We want a low, self-driving robot for our catalogue that drives under a loaded roll cage, lifts it, carries it and sets it down. The customers are small warehouses, laundries and workshops whose staff push cages by hand all day. They have no robot technician, so a handyman with hand tools must be able to reach whatever wears out or runs flat. Plan on 100 a year. It should sell for about €24,000, which means building it for €12,000 at most.

The cages have a flat underside 200 mm above the floor and 560 mm clear between their castors. Lowered, the robot may be 150 mm high, 520 wide and 750 long, everything included. It has to raise a cage at least 20 mm within 6 seconds of starting its lift. Payload is 300 kg including the cage, with its centre of gravity up to 700 mm above the floor and up to 50 mm off to either side. Laden, it should do 0.8 m/s, turn on the spot, climb 1% and brake to a stop within half a metre. Floors are dry and indoors, 5 to 35 °C, with humps and dips of 5 mm. I want two hours of work between charges. Keep it under 85 kg so two people can get it up a van ramp. It works among people, so design to ISO 3691-4, and make sure nobody can get a finger into anything that moves up and down.

We're an ordinary machine builder, with machining, fabrication and assembly in house and the usual outside firms for castings, mouldings, plastics, rubber, gears, heat treatment, coating and electronics.

The designer's answer:

I take the robot at 70 kg, so laden it is 370 kg, or 3.63 kN on the floor. Braking from 0.8 m/s at 1 m/s² takes 0.32 m and needs 370 N of grip. On a 1% slope, accelerating at 0.3 m/s² with 2% rolling resistance, it needs 36 + 111 + 73 = 220 N. The hard part is height: wheels, lift, batteries and a load-bearing floor must all share less than 150 mm.

**Keeping the tyres loaded, with a cage or without**

Turning on the spot asks for two driven wheels on a line through the middle, with castors at the corners. Fixed rigidly, the drive wheels would hang free over a 5 mm dip. Springs could push them down, but at a friction of 0.35 braking needs about 1.1 kN on the two tyres, and the empty robot weighs only 0.69 kN. Springs that strong would lift it off its castors.

So each side gets a see-saw without a spring. Its pivot lies 110 mm ahead of the drive wheel and 141 mm behind the front castor; the rear castors are on the chassis, 251 mm behind the wheels. The pivots carry 251/361 of the weight and the tyres 141/251 of that: 39% of any centred load, give or take 2% as the castors trail. Laden that is 1.4 kN, and braking needs a friction of about 0.26 before load transfer; I allow 0.35. The rockers swing 2° each way onto polyurethane pads, which covers a hump or dip of about 6 mm.

The wheels are 100 mm in diameter, with TPU moulded on steel hubs. Braking asks 370 × 0.05 / 2 = 9.3 N m of each and the slope 5.5 N m. A 200 W servo of 0.64 N m, a 10:1 planetary reducer and a 28 to 48 tooth belt give 9.9 N m rated at 175 rpm. The belt earns its place: servo and reducer are 159 mm long, and in line with the wheel they would run straight through the lift. With the belt they lie ahead of the scissors. An eccentric roller on the belt's back sets the tension, so the gearmotor can be screwed tight first.

A rocker is laser-cut S355, 8 and 10 mm thick, welded, with its pin and axle seats reamed afterwards so that welding distortion doesn't matter. It turns on a 16 mm pin in composite bushes.

**Ninety millimetres of lift in a flat body**

A vertical screw is the simple answer, so I size it at the limits. From 150 to 220 mm is a 70 mm stroke, and a 51 mm nut makes 121 mm. Floor, ground clearance and top plate leave 122 mm. There is no room for bearings or a drive.

A scissor folds flat. Two of them, with 240 mm arms, rise from 13.2° to 37.2° and lift the plate 90 mm, from 136 to 226. One crossbar draws both lower ends 42.4 mm forward, pulled by a lying 20 × 5 ball screw. The price is force at the bottom: payload and moving parts weigh 3.07 kN, and 3.07 / tan 13.2° is 13 kN. The screw is rated 38 kN static. Through 25:1 and 81% efficiency the motor needs 13,000 × 0.005 / 2π / 25 / 0.81 = 0.51 N m. That suits the wheels' servo, so one motor type, with a weaker brake for the wheels, serves all three axes, which helps the price. The screw can run back, so the brake holds the load: at most 0.41 N m against 1.3.

A load 50 mm off to one side pulls the crossbar askew with 2,943 × 0.05 / 0.235 = 625 N m at the very bottom. Two size 20 roller carriages take 460 N m each. Their rails lie against milled flanks in the floor, and steel-filled epoxy closes the remaining gap, so screw friction isn't what holds them.

The arms pull in planes 11 mm apart. With the load off centre about 9 kN passes the cross pin on the heavier side, so up to 99 N m bends an arm sideways. Across the 16 mm of metal beside the inner arm's bore, 10 thick, that is 370 MPa: too much for S355. The arms are 450 HB wear plate, which yields above 1,000 MPa, laser-cut from 12 mm and faced to 10, because rolled plate varies more than the shims can absorb. Pins are 42CrMo4, hardened and ground.

One milled C45 block holds reducer, coupling and both thrust bearings in line. Separate brackets would each need aligning.

**Structure and skin for a hundred a year**

The chassis is an 8 mm S355 floor with a rib, webs and castor bridges welded on. The seats for the lift are milled after welding, in one set-up. A casting would need a pattern and still need the same milling.

The top plate is 12 mm 6061, about 6 kg. In steel it would be 17.5 kg and use up the mass allowance. Side panels and bumpers are laser-cut, bent DC01. The end caps are vacuum-formed ABS, two at a time back to back over one tool, since both ends are alike. An injection mould can't pay for itself on 200 caps a year.

**Fingers, people and power**

A closing scissor is a finger trap. A smooth sheet box hangs from the lift frame round each one, 3 to 3.5 mm from the deck's edges but for a 7 mm wide cable notch, and still dips into the deck at full height. The crossbar enters through the box's inner wall, and a sliding gate shuts that opening as the box rises. A sensing edge under the plate's rim stops and reverses the lift. A safety scanner looks out through a slot at each end, and each end has a stop button.

Electronics draw 3.3 A at 24 V, about 88 W through the converter. Rolling takes 73 N × 0.8 m/s = 58 W, say 100 W from the battery. Two 25.2 V, 13.5 Ah packs hold 680 Wh; 80% of that lasts 2.9 hours. One pack would give 1.4.

Servo leads run in a duct down the middle, away from tyres and scissors. Those of the wheels hang free between motor and duct so the rockers can move, and the sensing edge's lead hangs in a loop.

**Putting it together**

Rear castors go on first, from below, while the floor is bare. Everything after that is fitted with the chassis upright: guides and scissors, the lift drive as one unit and then its servo, the rockers complete with wheels and motors, then electrics, noses, covers, lift frame and plate. Dowels place the lower rails, bearing block and pivot blocks. A side panel gives access to belt and wheel. The hatch gives access to batteries and computer with the lift raised; with plate and lift frame off, the packs have free room to come out. Only the brake holds the raised plate, so two props come with the robot: 88 mm lengths of 40 mm square steel tube, each with a flat handle that reaches out past the plate's rim. With no cage aboard and the plate at the top, they are slid in upright from the sides, where the sensing edge leaves 91 mm, and stood on the deck strips under the lift frame's front left and rear right corners. The gap there is 91 mm too, so the plate can sink 3 mm at most. Then the main switch is turned off, and only then does anyone reach in. The props have just the lift's moving parts to hold, 3.07 - 2.94 = 0.13 kN.

**Check against the brief**

- Size: met. 136 mm high before the bellows, 464 wide over screw heads, 654 long over the stop buttons.
- Lift: met. 26 mm above a cage's underside; the full stroke takes 4.2 s at rated speed.
- Payload: met by calculation for motor, screw and guides, also 50 mm off centre and at the very bottom. The thrust bearings' rating is still to be confirmed, and a proof load to be done.
- Load 700 mm high: met in a controlled stop. The rear castors unload at about 1.9 m/s², against 1 m/s² there. If the power fails on the move, the brakes close at once. With 1.3 N m each, like the lift's, they could reach 2.4 m/s². As that passes 1.9, the wheels' servos have brakes of 0.4 N m, for 2.4 × 0.4 / 1.3 = 0.74 m/s², or 0.43 m from 0.8 m/s. A tall load of 70 kg is the harder case: robot and load are braked at 0.74 × 370 / 140 = 2.0 m/s², and with their common centre of gravity 0.39 m up the castors unload at 9.81 × 0.11 / 0.39 = 2.8. Both loads are to be tested. How tight a curve the robot may take at 0.8 m/s with the load 50 mm off is still to be worked out, and set in the computer.
- Speed: met. The motors could do 0.92 m/s; their drivers are set to 0.8 at most. Slope: met, 5.5 of 9.9 N m. Turning on the spot: met by layout.
- Stopping: to be tested, also on dusty floors. From 0.92 m/s braking would take 0.42 m, which leaves under 0.1 s to react. From the 0.8 m/s that the drivers allow it takes 0.32 m, which leaves 0.2 s.
- Humps and dips: the rockers' swing covers about 6 mm; driving over them laden is to be tested.
- Two hours: 2.9 estimated, to be tested.
- Mass: 70 kg planned; the pieces as drawn weigh nearer 75 before the harness. Under 85, to be weighed.
- Hand tools: met, though the wheel nut needs a hook spanner and the castors are unscrewed from below, with the robot on its side.
- Fingers: missed between plate and deck, where a finger still fits and only the sensing edge and a slow descent protect it. A folding bellows must close that gap all round, flush with the rim, and unclip for the hatch. Its folded height, with 14 mm left below the 150 allowed, and its room beside sensing edge and cart sensors are to be worked out. The scissors stay boxed in at every height; gaps and sensing edge are to be tested.
- 5 to 35 °C: to be tested, with the hatch closed.
- ISO 3691-4: to be tested and assessed.
- Cost: not costed; parts and work must be priced against the €12,000 before release. One motor type, flat-cut parts and covers without injection moulds serve it.

Some weak spots stay open. At peak torque the belt sees 23.1 / 0.0382 = 605 N against a rated 610. That is too close on an assumed efficiency, so the wheel drivers' peak current has to be set lower before release. There are only 8 mm under the floor plate; what a 5 mm hump leaves of them, with a wheel in a dip and the floor sagging under its load, must be calculated. Starting from rest against a 2 mm floor joint may take some 550 N, a friction of about 0.4, so that needs trying early. It is more than the 0.35 I allow, so if the tyres slip, the computer has the robot back off and take the joint rolling. If that fails too, the pivots must move nearer the wheels, to load the tyres more.

The model that follows doesn't have the bellows or the props yet, and I won't release the robot without them.

design.py (build123d, millimetres) builds the pieces and their assembly, and ends with product, the parts list, where each made piece names the folder of its shop programs. Its other words: bodies: what moves as one, the first standing still; joins: how the copies of a body hold; joints: a tree, each at 0 in the pose drawn; stops: copies that meet at the end of a range; loops: pins that close a linkage; couples: gears, screws, belts and cables; followers: pushed along until they touch; rolls: how it runs on the floor; cables: drawn only; order: each copy with the way it comes from, and how far; show: about six seconds of the product at work; along: threaded on before the wire is fixed; carries: the load of its use; yearly: how many are made in a year; spec: the ratings, loads, sizes and flows of such a product; drives: what moves each axis; tools: tool points with their payload. Part 1 of 4:

FILE: design.py
"""Low cart-lifting mobile robot: two rockers, each with a driven wheel and a front castor, two rear castors, and a shrouded scissor lift under a flat plate."""

import functools
import math

from build123d import *


# Frame: x across, y to the rear, z up; the origin lies on the floor between the drive wheels.
SIDES = (1, -1)  # right, left
ENDS = (0, 180)  # front, rear: the turn about z
LOW = (Align.CENTER, Align.CENTER, Align.MIN)
HIGH = (Align.CENTER, Align.CENTER, Align.MAX)
CLEAR = {3: 3.4, 4: 4.5, 5: 5.5, 6: 6.6, 8: 9}  # clearance holes, ISO 273
LOOSE = {3: 3.9, 4: 5}  # in covers, which are set by their seams
CLINCH = {3: (4.2, 6.3, 1.5), 4: (5.4, 7.9, 2)}  # self-clinching nuts: hole, body, height
COARSE = {3: 0.5, 4: 0.7, 5: 0.8, 6: 1, 8: 1.25, 10: 1.5}  # pitches, ISO 261
SINK = 2.24  # countersink over thread diameter, ISO 10642
PRESS, PLAY = 0.03, 0.04  # on a shaft's diameter
TIGHT = 0.02  # off a hole that grips a bought dowel or bearing
LEAD_IN = 0.5
EDGE_BREAK = 0.3  # on the cut edges that a hand meets: floor, side panels, bumpers and top plate
DOWEL_D, DOWEL_L, DOWEL_DEPTH = 8, 16, 9  # ISO 8734; a part on the floor stands on one round and one diamond pin
DOWEL_SLIP = DOWEL_D + 0.03
ACCESS_D = 8  # lets an M4 screw and its driver through

# Body
HEIGHT, HALF_W, HALF_L = 136, 230, 310
NOSE_Y, CORNER, NOSE_R, FLANK_R = 221, 50, 40, 12
SEAM = 0.5
SHOULDER_Z, CROWN_X = 96, 210

# Top plate
PLATE_W, PLATE_L, PLATE_T, PLATE_CORNER, PLATE_BEVEL = 386, 488, 12, 27, 2
PLATE_Z = HEIGHT - PLATE_T
PLATE_SINK = 1  # the screws' heads lie this far under the cart
PORT_D, PORT_X, PORT_Y = 22, 125, 85
PLATE_M5 = [(a * 122, b * 125) for a in SIDES for b in SIDES]
PLATE_M6 = [(s * x, s * y) for s in SIDES for x, y in ((158, 133), (160, -146))]
PLATE_DOWELS = [(s * 169, s * 139) for s in SIDES]
EDGE_INSET, EDGE_W, EDGE_T, EDGE_LEAD = 1, 10, 3, (145, 164)  # the sensing edge under the rim, and where its lead passes the deck

# End caps
CAP_T, CAP_Z0, CAP_Z1, CAP_EDGE_R, CAP_DRAFT = 3, 88, 119, 4, 0.4
CAP_CROWN_Y, CAP_CORNER, CAP_NOSE_R = 276, 20, 28
CAP_NOTCH_W, CAP_NOTCH_Y, CAP_NOTCH_R = 80, 250, 4
CART_SENSOR, CART_Y, CART_PITCH, CART_LEAD_X, CART_TILT = (78, 10, 3), 244, 60, -18, 20
CAP_SCREWS = [(s * x, -y) for s in SIDES for x, y in ((204, 242), (57, 258))]

# Bumpers and corner lights
BUMPER_T, BUMPER_Z1 = 2, 70
LID_SLOT_W, LID_SLOT_Y = 60, 282  # round the scanner
LID_BAY = [(50, 200), (50, 262), (111, 262), (111, 287), (185, 287), (209, 263), (209, 200)]  # round cables and castor
DOCK_W, DOCK_Z, DOCK_DEPTH = 62, 28, 10
FOOT_X, FOOT_W, FOOT_REACH = 41, 16, 20
SIDE_FOOT_Y, SIDE_FOOT_W, SIDE_FOOT_REACH = 238, 20, 16
BUMPER_SCREWS = [(s * x, -y) for s in SIDES for x, y in ((FOOT_X, 295), (217, SIDE_FOOT_Y))]
LENS_T, LENS_Z0, LENS_TIP_X, LENS_TIP_Z, LENS_HEEL_X, LENS_TIP_R = 3, 40, 100, 60, 134, 5
LENS_FRONT_SCREW, LENS_SIDE_SCREW = (108, 62), (240, 48)
WINDOW_X, WINDOW_Z0, WINDOW_Z1, WINDOW_END = 138, 46, 64, 18
LIGHT_W, LIGHT_H, LIGHT_Z, LIGHT_PITCH, LIGHT_HOLE_Z, LIGHT_PLUG_Z = 44, 42, 44, 30, 29, 32
POST_D, POST_H, BOARD_T = 4.2, 6, 1.6
CONTROL_Z, STOP_X, CONTROL_HOLE = 39, 104, 16.2
MAIN_X, CHARGE_X, RESET_X, RELEASE_X = 66, -54, -79, -104  # on the rear bumper, seen from behind

# Side panels
PANEL_T, PANEL_TOP, PANEL_LIP_X = 1.5, 119.5, 198
SKIRT_TOP, SKIRT_BOTTOM, SKIRT_Z = 56, 42, 10
PANEL_SLOTS = [(-105, 72.5, 100, 13), (-104, 36, 18, 11), (76, 46.5, 12, 29)]  # y, z, length, height
LIP_NOTCH_Y, LIP_NOTCH_W, LIP_NOTCH_X = 132, 10, 207
PANEL_SCREWS = [(e * 197, z) for e in SIDES for z in (45, 78)]
LIP_SCREWS = [(204, y) for y in (-200, 0, 200)]

# Chassis
GROUND_GAP, FLOOR_T, FLOOR_INSET = 8, 8, 3
FLOOR_Z = GROUND_GAP + FLOOR_T
WELL_X, WELL_Y, BELT_WELL_X0, BELT_WELL_X1, BELT_WELL_Y, CASTOR_WELL = 163, 47, 203, 221.5, -80, 104  # the skirts keep fingers out of the wheel wells, and the floor's rim out of the belts'
CASTOR_SWING = 2  # more room in the front wells, whose castors move with the rockers
# Milled into the welded floor in one set-up: the bearing block's seat, and a groove for each guide rail, whose flanks take its yaw.
# A rail is screwed down against the inboard flank. The room left beside rails and carriages is filled with steel-filled epoxy, over a release agent.
BLOCK_Z, GUIDE_Z, SEAT_R, SEAT_ROOM, GUIDE_PLAY = FLOOR_Z - 0.5, FLOOR_Z - 2, 8, 1, 0.3
BULK_T, BULK_Y, BULK_TOP, BULK_EAR_Z, BULK_EAR = 4, 209, 116, 90, 18
BULK_HALF, BULK_REACH, BULK_TONGUE_W, BULK_TONGUE = 207.5, 249, 140, 266
BULK_FOOT_X, BULK_FOOT_W, BULK_FOOT = 61, 46, 24
BULK_SCREWS = [(s * x, -225) for s in SIDES for x in (48, 72)]
ARCH_X0, ARCH_X1, ARCH_Z, BOOM_WAY_X, BOOM_WAY_Z = 112, 205, 56, 189, 85
GROMMET_HOLE, GROMMET_XS, GROMMET_Z = 20, (62, 96), 93
POD_PITCH, POD_Z = 72, 96  # buzzer and radio
RIB_T, RIB_Y, RIB_HALF, RIB_TOP, RIB_ARCH_Z, RIB_NOTCH = 6, -130, 150, 114, 100, (32, 16)
WEB_T, TUNNEL_X, WEB_STEP, WEB_Z, TAIL_Z, TAIL_GAP = 8, 34, 67, 76, 38, 1.5  # each web runs on as a low tail under the crossbar, to the end of the guides
TAB_YS, TAB_L, TAB_DEPTH, TAB_PLAY = (-98, -35, 40, 170), 40, 5, 0.2
BAFFLE_T, BAFFLE_X, BAFFLE_Y, BAFFLE_TOP, BAFFLE_CORNER = 3, 154, 58, 112, 18
TIE_HOLE, RIB_TIE = 6, (88, 88)  # under each notch, for the harness' cable tie: x, z
STRIP_T, STRIP_GAP, LEAD_NOTCH, HATCH_T, FINGER_D, FINGER_Y = 2, 3, 7, 1.5, 25, -185
STRIP_SCREWS, HATCH_SCREWS = ([(s * x, e * 216) for s in SIDES for e in SIDES] for x in (150, 85))

# Castors: the front ones on the rockers, the rear ones on bridges
CASTOR_X, CASTOR_Y, CASTOR_H, CASTOR_PLATE, CASTOR_PLATE_T, CASTOR_PITCH = 148, 251, 64, 62, 3, 50
CASTOR_D, CASTOR_W, CASTOR_TRAIL, CASTOR_WEB, CASTOR_CROWN = 50, 34, 25, 10, 2
BRIDGE_T, BRIDGE_R, BRIDGE_SPAN, BRIDGE_Y0, BRIDGE_Y1, TONGUE_W, TONGUE_Y = 5, 10, 106, 214, 258, 66, 283
CASTOR_SEAT_T, CASTOR_SEAT_X = 8, 206

# Rockers and drive wheels
# A rocker's pivot lies between drive wheel and front castor, so the two tyres bear 39% of all that is on board: 1.4 kN laden, which gives 1 m/s2 at a friction of 0.35.
PIVOT_Y, PIVOT_Z, PIN_D, PIN_HEAD_D, PIN_HEAD = -110, 40, 16, 22, 3
FLAT_HEAD = 1.5  # of the pins and axles beside shroud and belt
ROCKER_Z0, ROCKER_Z1, ROCKER_RANGE = 24, 76, 2
CHEEK_X, CHEEK_T, CHEEK_Y0, CHEEK_Y1 = 155, 8, -130, 24
CARRIER_X, CARRIER_T, CARRIER_HALF, CARRIER_TOP, CARRIER_SLOPE = 192, 10, 33, 96, (-68, -86)
BOOM_Y, BOOM_Z, BOOM_TOP, BOOM_SLOPE = -260, 48, 78, (-238, -216)  # the carrier runs on through the bulkhead and under the castor seat, clear of the castor's sweep
ROCKER_GAP = CARRIER_X - CHEEK_X - CHEEK_T
YOKE_T, YOKE_L, YOKE_Y, YOKE_Z, YOKE_HOLE = 8, 46, -62, 62, 12
TRUNNION_L, TRUNNION_H, TRUNNION_W, TRUNNION_PITCH, TRUNNION_DOWEL = 45, 38, 26.4, 32, 6.5
TRUNNION_X = CARRIER_X - ROCKER_GAP / 2
BUFFER, BUFFER_ARM = (10, 30, 5), 71
WHEEL_D, WHEEL_W, WHEEL_X, HUB_D, TYRE_R = 100, 35, 165, 84, 3
AXLE_Z = WHEEL_D / 2
AXLE_D, AXLE_HEAD_D, AXLE_L, AXLE_THREAD, AXLE_PITCH = 20, 30, 52, 10, 1
WHEEL_BEARING = (20, 27, 42, 12)  # 6004: bore, inner ring, outside, width
HUB_LIP, HUB_BORE, SPIGOT, HUB_PCD, HUB_SCREWS, HUB_THREAD = 3, 37, 2, 50, 6, (4, 9)
HUB_SEAT_D = WHEEL_BEARING[2] - TIGHT  # the outer rings turn under load
SPACER_D = 26
COLLAR_L = WHEEL_X + HUB_LIP - CHEEK_X - CHEEK_T
SPACER_L = WHEEL_W - HUB_LIP - SPIGOT - 2 * WHEEL_BEARING[3]
BELT_PITCH, BELT_W = 5, 15  # HTD 525-5M-15
BELT_BACK, BELT_LAND, TOOTH_R, TOOTH_DEPTH = 1.17, 0.57, 1.45, 1.17
GROOVE_R, TIP_R = 1.6, 0.4  # of a pulley's teeth
WHEEL_TEETH, MOTOR_TEETH, PULLEY_X, PULLEY_W = 48, 28, 203.5, 17.5
PULLEY_MID = PULLEY_X + PULLEY_W / 2
MOTOR_PULLEY_W, PULLEY_FLANGE_D, PULLEY_FLANGE_T, PULLEY_HUB_D, PULLEY_HUB = 20.5, 48, 1.5, 32, 6  # its hub butts the shaft's shoulder
PULLEY_BOSS_D, PULLEY_BOSS, PULLEY_SEAT, PULLEY_POCKET_D, END_PLAY = 60, PULLEY_X - WHEEL_X - WHEEL_W, 9, 8, 0.2
WHEEL_PITCH_R, MOTOR_PITCH_R = (n * BELT_PITCH / math.tau for n in (WHEEL_TEETH, MOTOR_TEETH))
MOTOR_Y, MOTOR_Z = -165, 56
# The tension roller bears on the belt's back. It is drawn on the slack belt; turning its eccentric hub sets it 0.9 higher or up to 5.1 lower, which stretches the belt.
IDLER_Y, IDLER_Z, IDLER_D, IDLER_W = -100, 83.6, 32, 17
IDLER_HUB_D, IDLER_HUB_L, IDLER_THROW, IDLER_SEAT = 22, 19, 3, 11
IDLER_TURN = 45  # the hub's screw lies behind the roller's axis and this far below the level
IDLER_WAY = Vector(0, 1, 0).rotate(Axis.X, -IDLER_TURN)
GUARD_T, GUARD_Y0, GUARD_Y1, GUARD_Z0, GUARD_Z1, GUARD_POST = 1.5, -184, -44, 26, 92, 22
GUARD_POSTS = [(-130, 58), (-68, 55)]

# Servo motors and planetary reducers, 60 mm frame: pilot 50, four holes on 70, shaft 14
FRAME, PILOT_D, PILOT_H, FLANGE_PCD, SHAFT_D, SHAFT_L, KEY_W = 60, 50, 3, 70, 14, 27, 5
FLANGE_HOLES = [(a * FLANGE_PCD / math.sqrt(8), b * FLANGE_PCD / math.sqrt(8)) for a in SIDES for b in SIDES]
MOTOR_FLANGE, STATOR_L, BRAKE_L, ENCODER_L = 7, 55, 25, 17
SERVO_SOCKET, SERVO_SOCKET_X = (12, 12, 14), 7
MOTOR_NM, MOTOR_PEAK_NM, MOTOR_RPM, EFFICIENCY = 0.64, 1.5, 3000, 0.9
DRIVE_RATIO, DRIVE_GEAR_L, LIFT_RATIO, LIFT_GEAR_L = 10, 62, 25, 78

# Scissor lift
STROKE, PAYLOAD = 90, 300
ARM_L, ARM_W, ARM_BELLY, ARM_T, FOOT_Y, FOOT_Z, HEAD_Z = 240, 30, 44, 10, -100, 47, 102
SPAN_DOWN = math.sqrt(ARM_L**2 - (HEAD_Z - FOOT_Z) ** 2)
SPAN_UP = math.sqrt(ARM_L**2 - (HEAD_Z - FOOT_Z + STROKE) ** 2)
ARM_ANGLE = math.degrees(math.asin((HEAD_Z - FOOT_Z) / ARM_L))
SLIDE_Y, CROSS_Y, CROSS_Z = FOOT_Y + SPAN_DOWN, FOOT_Y + SPAN_DOWN / 2, (FOOT_Z + HEAD_Z) / 2
BUSH_D, BUSH_L, BUSH_FLANGE_D, BUSH_FLANGE = 18, 10, 24, 1
CROSS_D, CROSS_HEAD_D, CROSS_BUSH_D, CROSS_WASHER_D = 25, 32, 28, 35  # the cross pin also bears the tilt between its two arms
CROSS_WASHER_T = 1
SHIM_T, CROSS_SHIM_T = 1, 0.5  # under the circlips; picked in steps of 0.1 for an end play of 0.1 to 0.2
ARM_PLATE = 12  # the arms are faced from it on both sides, as rolled plate varies by more than shims and slide pins have room for
RAIL_X, RAIL_T, RAIL_Y0, RAIL_Y1, RAIL_BOSS, RAIL_WAIST = 135, 12, -118, 156, 17, 5
RAIL_MID = RAIL_X + RAIL_T / 2
OUTER_X = RAIL_X - BUSH_FLANGE - ARM_T
INNER_X = OUTER_X - CROSS_WASHER_T - ARM_T
LOWER_H, LOWER_SCREWS, LOWER_DOWELS = 38, (-70, -30, 45, 68), (FOOT_Y, 98)
PAD, PAD_YS, PAD_POST = (10, 20, 6), (FOOT_Y, 98), 36  # lowered, the upper rails lie on these pads
PAD_Z = HEAD_Z - RAIL_BOSS - PAD[2]
UPPER_SCREWS, UPPER_THREAD, NUT_THREAD = (-72, 0, 62), (5, 11), (6, 12)  # a thread: size, depth
ROLLER_D, ROLLER_W, ROLLER_GAP, STUD_D, STUD_L, STUD_THREAD, STUD_PITCH = 22, 12, 0.6, 10, 23, 12, 1.25  # cam follower CF10
TRACK_W, OVERRUN, WASHER_T = 22.2, 4, 2
CIRCLIPS, CLIP_PLAY, PIN_TAIL = {PIN_D: (15.2, 1.1), CROSS_D: (23.9, 1.3)}, 0.1, 2  # DIN 471: the groove and its width
BAR_HALF, BAR_H, BAR_END, BAR_SEAT, BAR_NUT = INNER_X - BUSH_FLANGE, 50, 32, 17, 24  # BAR_NUT: the nut's flange, behind the slide pins
WING_X0, WING_X1, WING_END = 36, 93, 49  # the crossbar's wings, over the carriages
SLIDE_GROOVE, SLIDE_SET = (13, 4.15), 9  # a set screw stands in the slide pin's groove, this far from the crossbar's end
GUIDE_X, GUIDE_W, GUIDE_H, GUIDE_Y0, GUIDE_L, GUIDE_PITCH, GUIDE_SINK = 66, 20, 21, 68, 135, 30, 8.5  # profile rail, size 20
CARRIAGE_W, CARRIAGE_L, CARRIAGE_H, CARRIAGE_HOLES, CARRIAGE_Y, CARRIAGE_THREAD = 44, 86, 30, (32, 36), 24, (5, 8)
CHANNEL_W, CARRIAGE_SINK = CARRIAGE_W + GUIDE_PLAY, (10, 9.5)  # the channels' flanks pass the crossbar's yaw to the carriages, through the epoxy
SCREW_D, SCREW_LEAD, SCREW_L, JOURNAL_D, JOURNAL_L, SCREW_END_D, SCREW_END_L = 20, 5, 108, 15, 40, 12, 17
NUT_D, NUT_L, NUT_FLANGE_D, NUT_FLANGE_T, NUT_FLATS, NUT_PCD = 36, 51, 58, 10, 44, 47  # DIN 69051 nut, 20 x 5
NUT_SEAT_D = NUT_D + 0.4  # the nut is run to the block, where the screw centres it, and tightened there
NUT_HOLES = [(NUT_PCD / 2 * math.cos(math.radians(a)), NUT_PCD / 2 * math.sin(math.radians(a))) for a in (0, 45, 135, 180, 225, 315)]
THRUST_BEARING, THRUST_Y, THRUST_NUT = (15, 24, 42, 13), 35, (25, 8)  # two 7302, back to back
BLOCK_W, BLOCK_Y, BLOCK_WALL, BLOCK_WAY, BLOCK_BORE, BLOCK_LIP = 65, -26, 12, 44, 34, 6
POCKET_W, POCKET_R, POCKET_Z, POCKET_RIM_Z, HEAD_WAY_D = 56, 7, 34, 66, 9
SHOULDER_Y = THRUST_Y + 2 * THRUST_BEARING[3] + BLOCK_LIP
BLOCK_SCREWS = [(s * 22.5, y) for s in SIDES for y in (-3, 27)]
BLOCK_DOWELS, BLOCK_TRAY = ([(s * x, 51) for s in SIDES] for x in (13, 17.5))
LIFT_BUFFER = (43, 56, 6)  # the crossbar meets it 2 mm past the top of its travel
SCREW_KEY, SCREW_KEY_Z = (4, 14, 2.5), -JOURNAL_L - SCREW_END_L / 2  # DIN 6885: width, length, depth of its seat
COUPLING_D, COUPLING_Y, COUPLING_L, COUPLING_HUB = 34, -13.5, 40, 17
FRAME_T, FRAME_W, FRAME_L, FRAME_WINDOW = 5, 310, 322, (192, 220)
FRAME_EAR_X, FRAME_EAR_L = 178, 38
FRAME_Z = PLATE_Z - FRAME_T
FRAME_SLOT = (10, DOWEL_D + 0.3)  # for the plate's second dowel, along the line to the first: it takes up the error in their distance

# Shrouds: a smooth sheet box hangs from the lift frame round each scissor. It still dips into the deck at full height, so no finger gets to rail, arms or slot
SHROUD_T, SHROUD_X0, SHROUD_X1, SHROUD_Y0, SHROUD_Y1, SHROUD_H = 2, 105, 152, -122, 159, 96
SHROUD_Z, STRIP_X = FRAME_Z - SHROUD_H / 2, SHROUD_X0 - STRIP_GAP
# The crossbar's end enters through the inner wall. A gate rides on it, and shuts that way by its own weight as the shroud rises
GATEWAY_Y, GATEWAY_Z = 102, 65
GATE_T, GATE_W, GATE_H, GATE_Y, GATE_PITCH, GATE_POST, GATE_SLOT, GATE_OVERRUN, GATE_ACCESS_D = 1.5, 60, 54, 126, 40, 4, 4.6, 1.5, 6
GATE_Z = FOOT_Z + BAR_END / 2
GATE_DROP = GATE_Z - FRAME_Z + SHROUD_H
GATE_POSTS = [(GATE_Y + a * GATE_PITCH / 2, 0) for a in SIDES]

# Electrics
# The limit sensors have a range of 2, and are set in their slots. The upper one lies under the crossbar's front edge, and trips 1.6 mm over the top, before the buffer.
# The lower one looks up at an upper rail, and trips 0.4 mm before that lands on its pads; from there the driver lowers with a quarter of its rated torque at most.
SENSOR, SENSOR_FACE, SENSOR_HOLES, SENSOR_SLOT, SENSOR_SEAT = (38, 12, 5), 5, (12, 24), 3, 2.5
LIMIT_X, LIMIT_Y, LIMIT_GAP, LIMIT_THREAD = 100, 74, 1.6, (4, 7)
LIMIT_Z = HEAD_Z - RAIL_BOSS - LIMIT_GAP - SENSOR_FACE
PACK_X, PACK_Y, PACK = 73, -28, (61, 168, 84)  # 21 cells of size 21700, nested in three rows
DRIVER, DRIVER_Y, DRIVER_XS = (26, 110, 58), 132, (167, -167, 196)  # right wheel, left wheel, lift
SAFETY, SAFETY_X = (28, 110, 60), -195
CONTACTOR, CONTACTOR_Y, CONTACTOR_XS = (30, 38, 42), 183, (-123, 123)
FUSE_BLOCK, FUSE_Y = (26, 44, 28), 190
CONVERTER, RESISTOR, BAY_X, BAY_Y = (16, 70, 44), (16, 50, 16), 218, 140  # in the left and the right side bay
MAIN_SWITCH = (38, 34, 44)
EAR, EAR_T = 11, 3
TRAY_T, TRAY_HALF, TRAY_Y0, TRAY_Y1, TRAY_TONGUE_Y, TRAY_POST = 3, 103.5, 70, 169, -8, 60
TRAY_Z = FLOOR_Z + TRAY_POST
TRAY_POSTS = [(s * 98.5, 161) for s in SIDES]
DUCT, DUCT_T, DUCT_MOUTH, DUCT_Y0, DUCT_Y1, DUCT_SCREWS = 25, 1.5, 10, -110, 140, [(0, 0), (0, 125)]
SADDLE, SADDLE_T, SADDLE_X, SADDLE_Z = (34, 38, 8), 1.5, 149, 93  # they hold the cross harness behind the scissors
COMPUTER, COMPUTER_X, COMPUTER_Y = (72, 70, 22), -54, 119
BOARD_W, BOARD_L, BOARD_X, BOARD_Y, BOARD_HOLES = 88, 96, 59, 119, (60, 86)
PLUG_ROWS, PLUG_H = {"front": 86, "rear": 152}, 5
PLUG_XS = {"left light": 23, "cart sensor": 34, "scanner": 49, "signal": 63, "right light": 74, "stop": 89}  # signal: buzzer in front, reset behind
PLUGS = {f"{end} {name}": (x, y) for end, y in PLUG_ROWS.items() for name, x in PLUG_XS.items()} | {"supply": (23, 104), "computer": (24, 118), "safety": (39, 138)}
COMPUTER_PORTS = {"front scanner": (-82, -1), "board": (-28, -1), "rear scanner": (-28, 1), "radio": (-68, 1), "bus": (-82, 1)}  # x, and the end that it faces
BOARD_Z = TRAY_Z + POST_H + TRAY_T
SCANNER, SCANNER_Y, SCANNER_HOLES, SCAN_Z = (70, 64, 50), 252, (54, 46), 80
DOCK_Y, DOCK_PITCH, NOSE_SEAT = 293, 46, 5  # scanners and dock block are counterbored down to NOSE_SEAT


def grid(pitch, x=0, y=0):
    """Four places on a rectangle about x, y."""
    return [(x + a * pitch[0] / 2, y + b * pitch[1] / 2) for a in SIDES for b in SIDES]


def both_ends(places):
    """The places at the front, and the same turned to the rear."""
    return [(e * x, e * y) for e in SIDES for x, y in places]


def ears(size, x, y, across=False):
    """The two screw places of a module that lies along y, or across."""
    reach = size[1] / 2 + EAR / 2 + 0.5
    return [(x + e * reach, y) if across else (x, y + e * reach) for e in SIDES]


# What is screwed into the floor, all from above, and the pairs of dowels
RAIL_SCREWS = [(s * RAIL_MID, y) for s in SIDES for y in LOWER_SCREWS]
TRUNNION_SCREWS = [(s * TRUNNION_X, PIVOT_Y + a * TRUNNION_PITCH / 2) for s in SIDES for a in SIDES]
GUIDE_HOLES = [GUIDE_L / 2 + k * GUIDE_PITCH for k in range(-2, 3)]
GUIDE_SCREWS = [(s * GUIDE_X, GUIDE_Y0 + y) for s in SIDES for y in GUIDE_HOLES]
SCANNER_SCREWS = grid(SCANNER_HOLES, 0, -SCANNER_Y)
NOSE_SCREWS = both_ends(SCANNER_SCREWS) + [(s * DOCK_PITCH / 2, -DOCK_Y) for s in SIDES]
PACK_SCREWS = [(x + a * 20, y) for s in SIDES for x, y in ears(PACK, s * PACK_X, PACK_Y) for a in SIDES]
MODULE_SCREWS = [
    *(p for x in DRIVER_XS for p in ears(DRIVER, x, DRIVER_Y)), *ears(SAFETY, SAFETY_X, DRIVER_Y),
    *(p for x in CONTACTOR_XS for p in ears(CONTACTOR, x, CONTACTOR_Y, True)),
    *ears(FUSE_BLOCK, 0, FUSE_Y, True), *ears(CONVERTER, -BAY_X, BAY_Y), *ears(RESISTOR, BAY_X, BAY_Y),
]
LIMIT_SCREWS = [(LIMIT_X, LIMIT_Y + u) for u in SENSOR_HOLES]
CART_SCREWS = [(s * CART_PITCH / 2, -CART_Y) for s in SIDES]
FLOOR_TAPPED = {
    4: LIMIT_SCREWS + PACK_SCREWS + MODULE_SCREWS + NOSE_SCREWS + both_ends(BULK_SCREWS + BUMPER_SCREWS),
    5: TRAY_POSTS + GUIDE_SCREWS,
    6: RAIL_SCREWS + TRUNNION_SCREWS + BLOCK_SCREWS,
}
DOWEL_PAIRS = [
    *([(s * RAIL_MID, y) for y in LOWER_DOWELS] for s in SIDES), BLOCK_DOWELS,
    *([(s * (TRUNNION_X - a * TRUNNION_DOWEL), PIVOT_Y + s * a * TRUNNION_DOWEL) for a in SIDES] for s in SIDES),
]
DOWELS = [place for pair in DOWEL_PAIRS for place in pair]
FLOOR_SEATS = [  # middle, width, length
    ((0, (BLOCK_Y + SHOULDER_Y) / 2, BLOCK_Z), BLOCK_W + SEAT_ROOM, SHOULDER_Y - BLOCK_Y + 2 * SEAT_R),
    *(((s * (GUIDE_X + GUIDE_PLAY / 2), GUIDE_Y0 + GUIDE_L / 2, GUIDE_Z), GUIDE_W + GUIDE_PLAY, GUIDE_L + 2 * SEAT_R) for s in SIDES),
]


# Shared shapes

def at(point, z_dir, x_dir=None):
    return Plane(point, x_dir=x_dir, z_dir=z_dir).location


def plan(half_w, half_l, corner, nose_r, flank_r):
    """The body seen from above: a rectangle with clipped and rounded corners."""
    with BuildSketch() as outline:
        Rectangle(2 * half_w, 2 * half_l)
        chamfer(outline.vertices(), corner)
        fillet([v for v in outline.vertices() if abs(v.Y) > half_l - 0.01], nose_r)
        fillet([v for v in outline.vertices() if abs(v.X) > half_w - 0.01], flank_r)
    return outline.sketch


def inset(depth):
    """The body's outline, drawn in by depth."""
    return plan(HALF_W - depth, HALF_L - depth, CORNER - depth * (2 - math.sqrt(2)), NOSE_R - depth, FLANK_R - depth)


def corner_plane(side, z, depth):
    """On the flat of a front corner, depth under the lens' face; its z points outward."""
    shift = (NOSE_R - FLANK_R) * math.tan(math.pi / 8) / 2
    out, along = Vector(side, -1, 0).normalized(), Vector(side, 1, 0).normalized()
    middle = Vector(side * (HALF_W - CORNER / 2), CORNER / 2 - HALF_L, z)
    return Plane(middle + along * shift - out * depth, x_dir=along * side, z_dir=out)


def flange(root, heading, toward, width, t, reach, radius=None):
    """A square bend, of radius t unless given, and its leg. It starts at root on the sheet's outer face and ends reach from that face."""
    inner = radius or t
    outer = inner + t
    with BuildPart() as leg:
        with BuildSketch(Plane(root, x_dir=heading, z_dir=Vector(heading).cross(Vector(toward)))):
            with Locations((0, outer)):
                Circle(outer)
                Circle(inner, mode=Mode.SUBTRACT)
                Rectangle(outer, outer, align=(Align.MIN, Align.MAX), mode=Mode.INTERSECT)
            with Locations((inner, outer)):
                Rectangle(t, reach - outer, align=(Align.MIN, Align.MIN))
        extrude(amount=width / 2, both=True)
    return leg.part


def outline_of(points, radius):
    """A polygon with all corners rounded."""
    with BuildSketch() as shape:
        Polygon(*points, align=None)
        fillet(shape.vertices(), radius)
    return shape.sketch


def fore_and_aft(half):
    """The corners at the rear, then their mirror images at the front."""
    return [*half, *[(x, -y) for x, y in reversed(half)]]


def two_wheel_band(r1, r2, centres):
    """The outline round a circle at the origin and a smaller one at -centres on x."""
    sin = (r1 - r2) / centres
    cos = math.sqrt(1 - sin**2)
    with BuildSketch() as band:
        with BuildLine():
            ThreePointArc((-r1 * sin, -r1 * cos), (r1, 0), (-r1 * sin, r1 * cos))
            ThreePointArc((-centres - r2 * sin, r2 * cos), (-centres - r2, 0), (-centres - r2 * sin, -r2 * cos))
            for a in SIDES:
                Line((-r1 * sin, a * r1 * cos), (-centres - r2 * sin, a * r2 * cos))
        make_face()
    return band.sketch


def turned(profile):
    """A round body about z from its half section, as (diameter, z) corners."""
    with BuildPart() as body:
        with BuildSketch(Plane.XZ):
            Polygon(*[(d / 2, z) for d, z in profile], align=None)
        revolve(axis=Axis.Z)
    return body.part


def core(d, pitch=None):
    """The tap drill."""
    return round(d - (pitch or COARSE[d]), 1)


def under(d):
    """The drill before a reamer."""
    return round(d - 0.2, 1) if d <= 13 else round(d) - 0.5


def over_drilled(d, depth, drill, floor):
    """A blind hole, down from z = 0, over a drilled one with its 118 degree point."""
    return turned([(0, 0), (0, -floor - drill / 2 / math.tan(math.radians(59))), (drill, -floor), (drill, -depth), (d, -depth), (d, 0)])


def dowel_hole():
    """Blind, down from z = 0, with a lead-in."""
    with BuildPart() as hole:
        add(over_drilled(DOWEL_SLIP, DOWEL_DEPTH, under(DOWEL_SLIP), DOWEL_DEPTH + 1))
        Cone(DOWEL_SLIP / 2, DOWEL_SLIP / 2 + LEAD_IN, LEAD_IN, align=HIGH)
    return hole.part


def tapped(d, depth):
    return over_drilled(d, depth, core(d), depth + 3 * COARSE[d])


def mouths(part, *bores):
    """The rims of the through bores of these diameters."""
    return [e for e in part.edges().filter_by(GeomType.CIRCLE) if e.is_closed and any(abs(2 * e.radius - d) < 0.01 for d in bores)]


def sunk(d, depth, deeper=0):
    """A countersunk clearance hole, down from z = 0."""
    mouth = SINK * d + 2 * deeper
    return turned([(0, 0), (0, -depth), (CLEAR[d], -depth), (CLEAR[d], (CLEAR[d] - mouth) / 2), (mouth, 0)])


# Chassis

def make_floor():
    with BuildPart() as floor:
        with BuildSketch():
            add(inset(FLOOR_INSET))
            with Locations([(s * HALF_W, 0) for s in SIDES]):
                RectangleRounded(2 * (HALF_W - WELL_X), 2 * WELL_Y, 6, mode=Mode.SUBTRACT)  # for the wheel
            with Locations([(s * (BELT_WELL_X0 + BELT_WELL_X1) / 2, BELT_WELL_Y / 2) for s in SIDES]):
                RectangleRounded(BELT_WELL_X1 - BELT_WELL_X0, -BELT_WELL_Y, 4, mode=Mode.SUBTRACT)  # for the belt
            with Locations((0, FLOOR_INSET - HALF_L)):
                RectangleRounded(DOCK_W, DOCK_DEPTH, 2, mode=Mode.SUBTRACT)
            for y, room in ((-CASTOR_Y, CASTOR_SWING), (CASTOR_Y, 0)):
                with Locations([(s * CASTOR_X, y + room) for s in SIDES]):
                    Circle(CASTOR_WELL / 2 + room, mode=Mode.SUBTRACT)
            with Locations([(s * (TUNNEL_X + WEB_T / 2), y) for s in SIDES for y in TAB_YS]):
                Rectangle(WEB_T + 2 * TAB_PLAY, TAB_L + 2 * TAB_PLAY, mode=Mode.SUBTRACT)  # for the webs' tabs
            for d, places in [*FLOOR_TAPPED.items(), (DOWEL_D - TIGHT, DOWELS)]:
                with Locations(places):
                    Circle(d / 2, mode=Mode.SUBTRACT)
        extrude(amount=FLOOR_T)
        for (x, y, z), width, length in FLOOR_SEATS:
            with BuildSketch(Plane((x, y, z - GROUND_GAP))):
                RectangleRounded(width, length, SEAT_R)
            extrude(amount=FLOOR_T, mode=Mode.SUBTRACT)
        chamfer(mouths(floor, DOWEL_D - TIGHT), LEAD_IN)
    return floor.part


def make_cross_rib():
    height = RIB_TOP - FLOOR_Z
    with BuildPart() as rib:
        with BuildSketch() as shape:
            Rectangle(2 * RIB_HALF, height, align=(Align.CENTER, Align.MIN))
            with Locations([(s * RIB_TIE[0], height) for s in SIDES]):
                Rectangle(*RIB_NOTCH, align=(Align.CENTER, Align.MAX), mode=Mode.SUBTRACT)  # the leads of the nose lie here
            fillet([v for v in shape.vertices() if v.Y > 0], 5)
            RectangleRounded(2 * TUNNEL_X, 2 * (RIB_ARCH_Z - FLOOR_Z), 8, mode=Mode.SUBTRACT)  # the lift motor and all motor leads pass here
            with Locations([(s * RIB_TIE[0], RIB_TIE[1] - FLOOR_Z) for s in SIDES]):
                Circle(TIE_HOLE / 2, mode=Mode.SUBTRACT)
        extrude(amount=RIB_T)
    return rib.part


def make_tunnel_web():
    """Its x is the robot's y, and it stands on y = 0."""
    front, end, height, tail = RIB_Y + RIB_T, GUIDE_Y0 + GUIDE_L, WEB_Z - FLOOR_Z, TAIL_Z - FLOOR_Z
    with BuildPart() as web:
        with BuildSketch() as shape:
            Polygon((front, 0), (end, 0), (end, tail), (WEB_STEP, tail), (WEB_STEP, height), (front, height), align=None)
            fillet([v for v in shape.vertices() if v.X > 0 and v.Y > 0], 6)
            with Locations([(y, 0) for y in TAB_YS]):
                Rectangle(TAB_L, TAB_DEPTH, align=(Align.CENTER, Align.MAX))
        extrude(amount=WEB_T)
    return web.part


def make_wheel_baffle():
    """Shuts the wheel and its belt off from the side panel's upright slot and from the drivers."""
    width, height = HALF_W - FLOOR_INSET - BAFFLE_X, BAFFLE_TOP - FLOOR_Z
    with BuildPart() as baffle:
        with BuildSketch() as shape:
            Polygon((0, 0), (width, 0), (width, height - BAFFLE_CORNER), (width - BAFFLE_CORNER, height), (0, height), align=None)
            fillet([v for v in shape.vertices() if v.Y > 0], 3)
        extrude(amount=BAFFLE_T)
    return baffle.part


def make_castor_bridge():
    """About the castor's swivel axis, with z = 0 on its seat."""
    t, middle, width = BRIDGE_T, (BRIDGE_Y0 + BRIDGE_Y1) / 2 - CASTOR_Y, BRIDGE_Y1 - BRIDGE_Y0
    with BuildPart() as bridge:
        with BuildSketch() as top:
            with Locations((0, middle)):
                Rectangle(BRIDGE_SPAN - 2 * BRIDGE_R, width)
            with Locations((0, BRIDGE_Y0 - CASTOR_Y)):
                Rectangle(TONGUE_W, TONGUE_Y - BRIDGE_Y0, align=(Align.CENTER, Align.MIN))
            fillet([v for v in top.vertices() if v.Y > middle and abs(v.X) < TONGUE_W / 2 + 0.01], 6)
            with GridLocations(CASTOR_PITCH, CASTOR_PITCH, 2, 2):
                Circle(5 / 2, mode=Mode.SUBTRACT)
        extrude(amount=t)
        for s in SIDES:
            add(flange((s * (BRIDGE_SPAN / 2 - BRIDGE_R), middle, t), (s, 0, 0), (0, 0, -1), width, t, CASTOR_H + t - FLOOR_Z, BRIDGE_R))
    return bridge.part


def make_bulkhead():
    """The front one, about the robot's origin."""
    t = BULK_T
    edge, z0, z1 = HALF_W - PANEL_T - 2 * t, FLOOR_Z + 2 * t, BULK_TOP - 2 * t
    arch = [(ARCH_X0, 0), (ARCH_X1, 0), (ARCH_X1, BOOM_WAY_Z), (BOOM_WAY_X, BOOM_WAY_Z), (BOOM_WAY_X, ARCH_Z), (ARCH_X0, ARCH_Z)]
    with BuildPart() as bulkhead:
        with BuildSketch(Plane.XZ.offset(BULK_Y - t)):
            half = [(edge, z0), (edge, BULK_EAR_Z), (BULK_HALF, z1 - t), (BULK_HALF, z1)]
            Polygon(*half, *[(-x, z) for x, z in reversed(half)], align=None)
            for s in SIDES:
                add(outline_of([(s * x, z) for x, z in arch[::s]], 4), mode=Mode.SUBTRACT)  # castors and rockers swing through here
            with Locations([(s * POD_PITCH / 2, POD_Z) for s in SIDES]):
                Circle(4 / 2, mode=Mode.SUBTRACT)
        extrude(amount=t)
        add(flange((0, t - BULK_Y, z1), (0, 0, 1), (0, -1, 0), 2 * BULK_HALF, t, BULK_REACH - BULK_Y + t))
        with BuildSketch(Plane.XY.offset(BULK_TOP - t)):
            with Locations((0, -BULK_REACH)):
                RectangleRounded(BULK_TONGUE_W, 2 * (BULK_TONGUE - BULK_REACH), 6)
        extrude(amount=t)
        for s in SIDES:
            add(flange((s * BULK_FOOT_X, t - BULK_Y, z0), (0, 0, -1), (0, -1, 0), BULK_FOOT_W, t, BULK_FOOT + t))
            add(flange((s * edge, -BULK_Y, (z0 + BULK_EAR_Z) / 2), (s, 0, 0), (0, 1, 0), BULK_EAR_Z - z0, t, BULK_EAR))
        for d, places in [*bulkhead_threads().items(), *bulkhead_holes().items()]:
            with Locations(places):
                Cylinder(d / 2, t, align=HIGH, mode=Mode.SUBTRACT)
    return bulkhead.part


GROMMET_PLACES = [at((s * x, -BULK_Y, GROMMET_Z), (0, -1, 0)) for x in GROMMET_XS for s in SIDES]


def bulkhead_threads():
    """The tapped holes in the bulkhead's flanges, by size; each z points out of the metal."""
    ear = [at((s * (HALF_W - PANEL_T), y, z), (s, 0, 0)) for s in SIDES for y, z in PANEL_SCREWS if y < 0]
    deck = [Pos(x, y, BULK_TOP) for x, y in STRIP_SCREWS + HATCH_SCREWS if y < 0]
    return {3: [Pos(x, y, BULK_TOP) for x, y in CAP_SCREWS + CART_SCREWS], 4: ear + deck}


def bulkhead_holes():
    """The plain holes, by size. The driver reaches the screws of feet and scanner through the top flange."""
    access = [(x, y) for x, y in BULK_SCREWS + SCANNER_SCREWS if y > -BULK_TONGUE]
    return {
        GROMMET_HOLE: GROMMET_PLACES,
        CLEAR[4]: [at((x, y, FLOOR_Z), (0, 0, -1)) for x, y in BULK_SCREWS],
        ACCESS_D: [Pos(x, y, BULK_TOP) for x, y in [*access, (CART_LEAD_X, -CART_Y)]],
    }


def make_deck_strip():
    """The right one, about the robot's origin; turned over, it is the left. The shroud slides in its bay, with a gap too narrow for a fingertip."""
    end, bay, front, rear = NOSE_Y - SEAM, SHROUD_X1 + STRIP_GAP, SHROUD_Y0 - STRIP_GAP, SHROUD_Y1 + STRIP_GAP
    with BuildPart() as strip:
        with BuildSketch():
            add(outline_of([(BULK_HALF, end), (STRIP_X, end), (STRIP_X, rear), (bay, rear), (bay, front), (STRIP_X, front), (STRIP_X, -end), (BULK_HALF, -end)], 2))
            with Locations((EDGE_LEAD[0], rear)):
                SlotCenterToCenter(2 * (EDGE_LEAD[1] - rear), LEAD_NOTCH, rotation=90, mode=Mode.SUBTRACT)  # the sensing edge's lead, on the left strip
            for d, places in ((LOOSE[4], STRIP_SCREWS[:2]), (3, LIP_SCREWS)):
                with Locations(places):
                    Circle(d / 2, mode=Mode.SUBTRACT)
        extrude(amount=STRIP_T)
    return strip.part


def make_hatch():
    """Over batteries, breakers, computer and board; it comes out between the raised scissors."""
    with BuildPart() as hatch:
        with BuildSketch():
            RectangleRounded(2 * (STRIP_X - SEAM), 2 * (NOSE_Y - SEAM), 2)
            with Locations(HATCH_SCREWS):
                Circle(LOOSE[4] / 2, mode=Mode.SUBTRACT)
            with Locations((0, FINGER_Y)):
                Circle(FINGER_D / 2, mode=Mode.SUBTRACT)
        extrude(amount=HATCH_T)
    return hatch.part


def make_tray():
    """Its tongue covers the coupling."""
    with BuildPart() as tray:
        with BuildSketch():
            half = [(BLOCK_W / 2 - 2, TRAY_TONGUE_Y), (BLOCK_W / 2 - 2, TRAY_Y0), (TRAY_HALF, TRAY_Y0), (TRAY_HALF, TRAY_Y1)]
            add(outline_of([*half, *[(-x, y) for x, y in reversed(half)]], 4))
            for d, places in ((CLEAR[4], BLOCK_TRAY), (CLEAR[5], TRAY_POSTS), (CLINCH[4][0], ears(COMPUTER, COMPUTER_X, COMPUTER_Y)), (3, grid(BOARD_HOLES, BOARD_X, BOARD_Y) + DUCT_SCREWS)):
                with Locations(places):
                    Circle(d / 2, mode=Mode.SUBTRACT)
        extrude(amount=TRAY_T)
    return tray.part


# Covers

def make_side_panel_right():
    """About the robot's origin."""
    t = PANEL_T
    slope = math.atan2(HALF_W - CROWN_X, PANEL_TOP - SHOULDER_Z)
    knee, crown = t * math.tan(slope / 2), t * math.tan((math.pi / 2 - slope) / 2)
    outer = [(HALF_W, SHOULDER_Z), (CROWN_X, PANEL_TOP)]
    inner = [(CROWN_X - crown, PANEL_TOP - t), (HALF_W - t, SHOULDER_Z - knee)]
    with BuildPart() as panel:
        with BuildSketch(Plane.XZ) as section:
            Polygon((HALF_W, FLOOR_Z), *outer, (PANEL_LIP_X, PANEL_TOP), (PANEL_LIP_X, PANEL_TOP - t), *inner, (HALF_W - t, FLOOR_Z), align=None)
            for corners, radius in ((outer, 2 * t), (inner, t)):
                fillet([v for v in section.vertices() if any(math.dist((v.X, v.Y), p) < 0.01 for p in corners)], radius)
        extrude(amount=NOSE_Y - SEAM, both=True)
        wall = Plane.YZ.offset(HALF_W - t)
        with BuildSketch(wall):  # the skirt in front of the wheel
            Polygon((-SKIRT_TOP, FLOOR_Z), (-SKIRT_BOTTOM, SKIRT_Z), (SKIRT_BOTTOM, SKIRT_Z), (SKIRT_TOP, FLOOR_Z), align=None)
        extrude(amount=t)
        with BuildSketch(wall):
            for y, z, length, height in PANEL_SLOTS:
                with Locations((y, z)):
                    RectangleRounded(length, height, 1)
            with Locations(PANEL_SCREWS):
                Circle(LOOSE[4] / 2)
        extrude(amount=t, mode=Mode.SUBTRACT)
        with BuildSketch(Plane.XY.offset(PANEL_TOP - t)):
            with Locations((PANEL_LIP_X, LIP_NOTCH_Y)):
                RectangleRounded(2 * (LIP_NOTCH_X - PANEL_LIP_X), LIP_NOTCH_W, 2)
            with Locations(LIP_SCREWS):
                Circle(LOOSE[3] / 2)
        extrude(amount=t, mode=Mode.SUBTRACT)
    return panel.part


def make_side_panel_left():
    with BuildPart() as panel:
        add(make_side_panel_right().mirror(Plane.YZ))
    return panel.part


def cap_form(wall):
    """The solid that the cap's skin encloses, wall under that skin, for both ends of the robot."""
    lean = math.atan2(HALF_W - CROWN_X, CAP_Z1 - SHOULDER_Z), math.atan2(HALF_L - CAP_CROWN_Y, CAP_Z1 - SHOULDER_Z)
    knee = SHOULDER_Z - wall * math.tan(sum(lean) / 4)
    flank, front = (wall * math.tan(math.pi / 4 - a / 2) for a in lean)
    sections = [
        Pos(0, 0, CAP_Z0) * inset(wall),
        Pos(0, 0, knee) * inset(wall + CAP_DRAFT),
        Pos(0, 0, CAP_Z1 - wall) * plan(CROWN_X - flank, CAP_CROWN_Y - front, CAP_CORNER, CAP_NOSE_R, FLANK_R),
    ]
    with BuildPart() as form:
        loft(sections, ruled=True)
        creases = [e for e in form.edges() if e.bounding_box().size.Z < 0.01 and e.center().Z > CAP_Z0 + 1]
        fillet(creases, CAP_EDGE_R + CAP_T - wall)
    return form.part


def make_end_cap():
    """The front one, about the robot's origin."""
    with BuildPart() as cap:
        add(cap_form(0))
        add(cap_form(CAP_T), mode=Mode.SUBTRACT)
        split(bisect_by=Plane.XZ.offset(NOSE_Y))
        with BuildSketch(Plane.XY.offset(CAP_Z1)):
            with Locations((0, -NOSE_Y)):
                RectangleRounded(CAP_NOTCH_W, 2 * (CAP_NOTCH_Y - NOSE_Y), CAP_NOTCH_R)
            with Locations(CAP_SCREWS):
                Circle(LOOSE[3] / 2)
        extrude(amount=-2 * CAP_T, mode=Mode.SUBTRACT)
    return cap.part


def lens_screws(side, depth):
    """A lens' two screw places, depth under its face; each z points outward."""
    return [at((side * LENS_FRONT_SCREW[0], depth - HALF_L, LENS_FRONT_SCREW[1]), (0, -1, 0)), at((side * (HALF_W - depth), -LENS_SIDE_SCREW[0], LENS_SIDE_SCREW[1]), (side, 0, 0))]


def light_posts(side, depth):
    """A light board's two posts, depth under the lens' face; each z points outward."""
    return [corner_plane(side, LIGHT_HOLE_Z, depth).location * Pos(a * LIGHT_PITCH / 2, 0) for a in SIDES]

def bumper(controls, dock):
    """Drawn at the front, about the robot's origin, with a hole at each x of controls."""
    t, face, flank = BUMPER_T, LENS_T - HALF_L, HALF_W - LENS_T
    bends = []
    for s in SIDES:
        bends.append(((s * FOOT_X, face, FLOOR_Z + 2 * t), (0, 0, -1), (0, 1, 0), FOOT_W, FOOT_REACH))
        bends.append(((s * flank, -SIDE_FOOT_Y, FLOOR_Z + 2 * t), (0, 0, -1), (-s, 0, 0), SIDE_FOOT_W, SIDE_FOOT_REACH))
    with BuildPart() as wall:
        with BuildSketch(Plane.XY.offset(FLOOR_Z)):
            add(inset(LENS_T))
            add(inset(LENS_T + t), mode=Mode.SUBTRACT)
        extrude(amount=BUMPER_Z1 - FLOOR_Z)
        split(bisect_by=Plane.XZ.offset(NOSE_Y))
        for root, heading, toward, width, reach in bends:
            with BuildSketch(Plane(root, x_dir=heading, z_dir=toward)):  # the bend's room and its two reliefs
                Rectangle(2 * t, width, align=(Align.MIN, Align.CENTER))
                with Locations([(2 * t, a * (width + t) / 2) for a in SIDES]):
                    Rectangle(3 * t, t, align=(Align.MAX, Align.CENTER))
            extrude(amount=t, mode=Mode.SUBTRACT)
            add(flange(root, heading, toward, width, t, reach))
        with BuildSketch(Plane.XZ.offset(-face)):
            if dock:
                with Locations((0, FLOOR_Z)):
                    RectangleRounded(DOCK_W, 2 * (DOCK_Z - FLOOR_Z), 2)
            with Locations([(x, CONTROL_Z) for x in controls]):
                Circle(CONTROL_HOLE / 2)
        extrude(amount=-t, mode=Mode.SUBTRACT)
        for s in SIDES:
            inside, outside = (corner_plane(s, 0, depth).from_local_coords((s * WINDOW_END, 0)) for depth in (20, -10))
            with BuildSketch(Plane.XY.offset(WINDOW_Z0)):  # the light's window
                corners = [(s * WINDOW_X, -HALF_L), (outside.X, -HALF_L), (outside.X, outside.Y), (inside.X, inside.Y), (s * WINDOW_X, inside.Y)]
                Polygon(*corners[::s], align=None)
            extrude(amount=WINDOW_Z1 - WINDOW_Z0, mode=Mode.SUBTRACT)
            for d, places in ((CLINCH[3][0], lens_screws(s, LENS_T)), (POST_D, light_posts(s, LENS_T))):
                with Locations(places):
                    Cylinder(d / 2, t, align=HIGH, mode=Mode.SUBTRACT)
        with Locations([(x, y, FLOOR_Z) for x, y in BUMPER_SCREWS]):
            Cylinder(LOOSE[4] / 2, t, align=LOW, mode=Mode.SUBTRACT)
    return wall.part


def make_front_bumper():
    return bumper([STOP_X], dock=True)


def make_rear_bumper():
    return bumper([STOP_X, MAIN_X, CHARGE_X, RESET_X, RELEASE_X], dock=False)


def make_nose_lid():
    """The floor of the scanner's slot, at the front."""
    with BuildPart() as lid:
        with BuildSketch():
            add(inset(LENS_T + BUMPER_T))
            with Locations((0, -NOSE_Y)):
                Rectangle(2 * HALF_W, HALF_L, align=(Align.CENTER, Align.MAX), mode=Mode.INTERSECT)
            with Locations((0, -NOSE_Y)):
                RectangleRounded(LID_SLOT_W, 2 * (LID_SLOT_Y - NOSE_Y), 12, mode=Mode.SUBTRACT)
            for s in SIDES:
                add(outline_of([(s * x, -y) for x, y in LID_BAY[::-s]], 6), mode=Mode.SUBTRACT)
            with Locations(BUMPER_SCREWS):
                Circle(ACCESS_D / 2, mode=Mode.SUBTRACT)
        extrude(amount=BUMPER_T)
    return lid.part


def make_lens_right():
    """Front right, about the robot's origin."""
    with BuildPart() as lens:
        with BuildSketch(Plane.XY.offset(LENS_Z0)):
            add(inset(0))
            add(inset(LENS_T), mode=Mode.SUBTRACT)
        extrude(amount=BUMPER_Z1 - LENS_Z0)
        with BuildSketch(Plane.XZ.offset(NOSE_Y)) as shape:
            Polygon((LENS_TIP_X, LENS_TIP_Z), (LENS_HEEL_X, LENS_Z0), (2 * HALF_W, LENS_Z0), (2 * HALF_W, BUMPER_Z1), (LENS_TIP_X, BUMPER_Z1), align=None)
            fillet([v for v in shape.vertices() if v.X < HALF_W], LENS_TIP_R)
        extrude(amount=HALF_L, mode=Mode.INTERSECT)
        with Locations(lens_screws(1, 0)):
            Cylinder(LOOSE[3] / 2, LENS_T, align=HIGH, mode=Mode.SUBTRACT)
    return lens.part


def make_lens_left():
    with BuildPart() as lens:
        add(make_lens_right().mirror(Plane.YZ))
    return lens.part


def plate_outline(depth=0):
    """The top plate's outline, drawn in by depth."""
    return plan(PLATE_W / 2 - depth, PLATE_L / 2 - depth, PLATE_CORNER - depth * (2 - math.sqrt(2)), 3, 3)


def make_top_plate():
    with BuildPart() as plate:
        extrude(plate_outline(), amount=PLATE_T)
        chamfer(plate.edges().group_by(Axis.Z)[-1], PLATE_BEVEL)
        with GridLocations(2 * PORT_X, 2 * PORT_Y, 2, 2):
            Hole(PORT_D / 2)
        with Locations(PLATE_DOWELS):
            Hole((DOWEL_D - TIGHT) / 2)
        chamfer(mouths(plate, DOWEL_D - TIGHT), LEAD_IN)
        for hole, places in ((sunk(5, PLATE_T, PLATE_SINK), PLATE_M5), (sunk(6, PLATE_T, PLATE_SINK), PLATE_M6)):
            with Locations([(x, y, PLATE_T) for x, y in places]):
                add(hole, mode=Mode.SUBTRACT)
    return plate.part


# Rockers and wheels. A rocker's plates are drawn as seen from the right: their x is the robot's y, their y its z.

def make_rocker_cheek():
    with BuildPart() as cheek:
        with BuildSketch():
            add(outline_of([(CHEEK_Y0, ROCKER_Z0), (CHEEK_Y1, ROCKER_Z0), (CHEEK_Y1, ROCKER_Z1), (CHEEK_Y0, ROCKER_Z1)], 10))
            for place, d in (((PIVOT_Y, PIVOT_Z), PIN_D), ((0, AXLE_Z), AXLE_D)):
                with Locations(place):
                    Circle(d / 2, mode=Mode.SUBTRACT)
        extrude(amount=CHEEK_T)
        chamfer(mouths(cheek, PIN_D, AXLE_D), LEAD_IN)
    return cheek.part


REDUCER_SCREWS, IDLER_SCREW = [(MOTOR_Y + y, MOTOR_Z + z) for y, z in FLANGE_HOLES], (IDLER_Y + IDLER_THROW * IDLER_WAY.Y, IDLER_Z + IDLER_THROW * IDLER_WAY.Z)


def make_motor_carrier():
    neck, step, end = MOTOR_Y - CARRIER_HALF, TONGUE_W / 2 - CASTOR_Y, YOKE_Y + YOKE_T
    corners = [(end, ROCKER_Z0), (end, ROCKER_Z1), (CARRIER_SLOPE[0], ROCKER_Z1), (CARRIER_SLOPE[1], CARRIER_TOP), (neck, CARRIER_TOP),
               (neck, BOOM_TOP), (step, BOOM_TOP), (step, CASTOR_H), (BOOM_Y, CASTOR_H), (BOOM_Y, BOOM_Z), (BOOM_SLOPE[0], BOOM_Z), (BOOM_SLOPE[1], ROCKER_Z0)]
    with BuildPart() as carrier:
        with BuildSketch() as shape:
            Polygon(*corners, align=None)
            fillet([v for v in shape.vertices() if math.dist((v.X, v.Y), (step, CASTOR_H)) > 0.01], 5)  # the castor seat lies against the step
            for places, d in (([(MOTOR_Y, MOTOR_Z)], PILOT_D + 0.3), ([(PIVOT_Y, PIVOT_Z)], PIN_D), ([IDLER_SCREW], 6), (GUARD_POSTS, 3)):
                with Locations(places):
                    Circle(d / 2, mode=Mode.SUBTRACT)
        extrude(amount=CARRIER_T)
        chamfer(mouths(carrier, PIN_D), LEAD_IN)
        hole = sunk(5, CARRIER_T)
        with Locations([at((y, z, face), way) for y, z in REDUCER_SCREWS for face, way in ((CARRIER_T, UP), (0, DOWN))]):  # from both faces, for left and right
            add(hole, mode=Mode.SUBTRACT)
    return carrier.part


def make_rocker_yoke():
    """About its rear edge. Two tie cheek to carrier, as an angle: one lies over the pivot block, and one stands behind it."""
    with BuildPart() as yoke:
        with BuildSketch():
            Rectangle(ROCKER_GAP, YOKE_L, align=(Align.CENTER, Align.MAX))
            with Locations((0, PIVOT_Y + TRUNNION_PITCH / 2 - YOKE_Y)):
                Circle(YOKE_HOLE / 2, mode=Mode.SUBTRACT)  # over the pivot block's rear screw
        extrude(amount=YOKE_T)
    return yoke.part


def make_castor_seat():
    """The right one, about the castor's swivel axis; turned over, it is the left."""
    half, edge = TONGUE_W / 2, CASTOR_SEAT_X - CASTOR_X
    with BuildPart() as seat:
        with BuildSketch():
            add(outline_of([(edge, half), (-half, half), (-half, -half), (half, -half), (edge, edge - 2 * half)], 4))
            with GridLocations(CASTOR_PITCH, CASTOR_PITCH, 2, 2):
                Circle(5 / 2, mode=Mode.SUBTRACT)
        extrude(amount=CASTOR_SEAT_T)
    return seat.part


TRUNNION_FOOT = FLOOR_Z - PIVOT_Z
TRUNNION_HOLES = [at((a * TRUNNION_PITCH / 2, TRUNNION_FOOT, 0), (0, -1, 0)) for a in SIDES]
TRUNNION_DOWELS = [at((a * TRUNNION_DOWEL, TRUNNION_FOOT, -a * TRUNNION_DOWEL), (0, -1, 0)) for a in SIDES]


def make_pivot_block():
    """About the pivot, which runs along z."""
    with BuildPart() as block:
        with BuildSketch():
            with Locations((0, TRUNNION_FOOT)):
                Rectangle(TRUNNION_L, TRUNNION_H, align=(Align.CENTER, Align.MIN))
            Circle(BUSH_D / 2, mode=Mode.SUBTRACT)
        extrude(amount=TRUNNION_W / 2, both=True)
        chamfer(mouths(block, BUSH_D), LEAD_IN)
        with Locations(TRUNNION_HOLES):
            Hole(CLEAR[6] / 2)
        hole = dowel_hole()
        with Locations(TRUNNION_DOWELS):
            add(hole, mode=Mode.SUBTRACT)
    return block.part


def pin_profile(head_d, head, steps):
    """Half section of a headed pin: the head lies under z = 0, then each (diameter, length) in turn; both ends are chamfered."""
    corners, z = [(0, -head), (head_d - 2 * LEAD_IN, -head), (head_d, LEAD_IN - head), (head_d, 0)], 0
    for d, length in steps:
        corners += [(d, z), (d, z + length)]
        z += length
    return corners[:-1] + [(d, z - LEAD_IN), (d - 2 * LEAD_IN, z), (0, z)]


ROCKER_PIN = [(PIN_D + PRESS, CARRIER_T), (PIN_D - PLAY, CARRIER_X - CHEEK_X)]
AXLE_RELIEF = (18.4, 2)
AXLE = [(AXLE_D + PRESS, CHEEK_T), (AXLE_D, AXLE_L - CHEEK_T - AXLE_THREAD - AXLE_RELIEF[1]), AXLE_RELIEF, (AXLE_D, AXLE_THREAD)]  # M20 x 1 for a KM4 nut


def make_rocker_pin():
    return turned(pin_profile(PIN_HEAD_D, FLAT_HEAD, ROCKER_PIN))


def make_axle():
    return turned(pin_profile(AXLE_HEAD_D, FLAT_HEAD, AXLE))


def sleeve(bore, d, length):
    with BuildPart() as ring:
        with BuildSketch():
            Circle(d / 2)
            Circle(bore / 2, mode=Mode.SUBTRACT)
        extrude(amount=length)
        chamfer(ring.edges().filter_by(GeomType.CIRCLE), 0.3)
    return ring.part


def make_axle_collar():
    return sleeve(AXLE_D + 0.1, SPACER_D, COLLAR_L)


def make_bearing_spacer():
    return sleeve(AXLE_D + 0.1, SPACER_D, SPACER_L)


def make_wheel_hub():
    seat = HUB_SEAT_D
    with BuildPart() as hub:
        add(turned([(HUB_BORE, 0), (HUB_D, 0), (HUB_D, WHEEL_W), (seat + 2 * LEAD_IN, WHEEL_W), (seat, WHEEL_W - LEAD_IN), (seat, HUB_LIP), (HUB_BORE, HUB_LIP)]))
        hole = tapped(*HUB_THREAD)
        with Locations((0, 0, WHEEL_W)):
            with PolarLocations(HUB_PCD / 2, HUB_SCREWS):
                add(hole, mode=Mode.SUBTRACT)
    return hub.part


def make_tyre():
    with BuildPart() as tyre:
        Cylinder(WHEEL_D / 2, WHEEL_W, align=LOW)
        fillet(tyre.edges().filter_by(GeomType.CIRCLE), TYRE_R)
        Hole(HUB_D / 2)
    return tyre.part


def pulley_teeth(teeth):
    """HTD 5M, with a groove on the x axis."""
    pitch_r = teeth * BELT_PITCH / math.tau
    with BuildSketch() as rim:
        Circle(pitch_r - BELT_LAND)
        with PolarLocations(pitch_r - TOOTH_DEPTH, teeth):
            Circle(GROOVE_R, mode=Mode.SUBTRACT)
        fillet([v for v in rim.vertices() if abs(v.Y) > 0.01], TIP_R)
    return rim.sketch
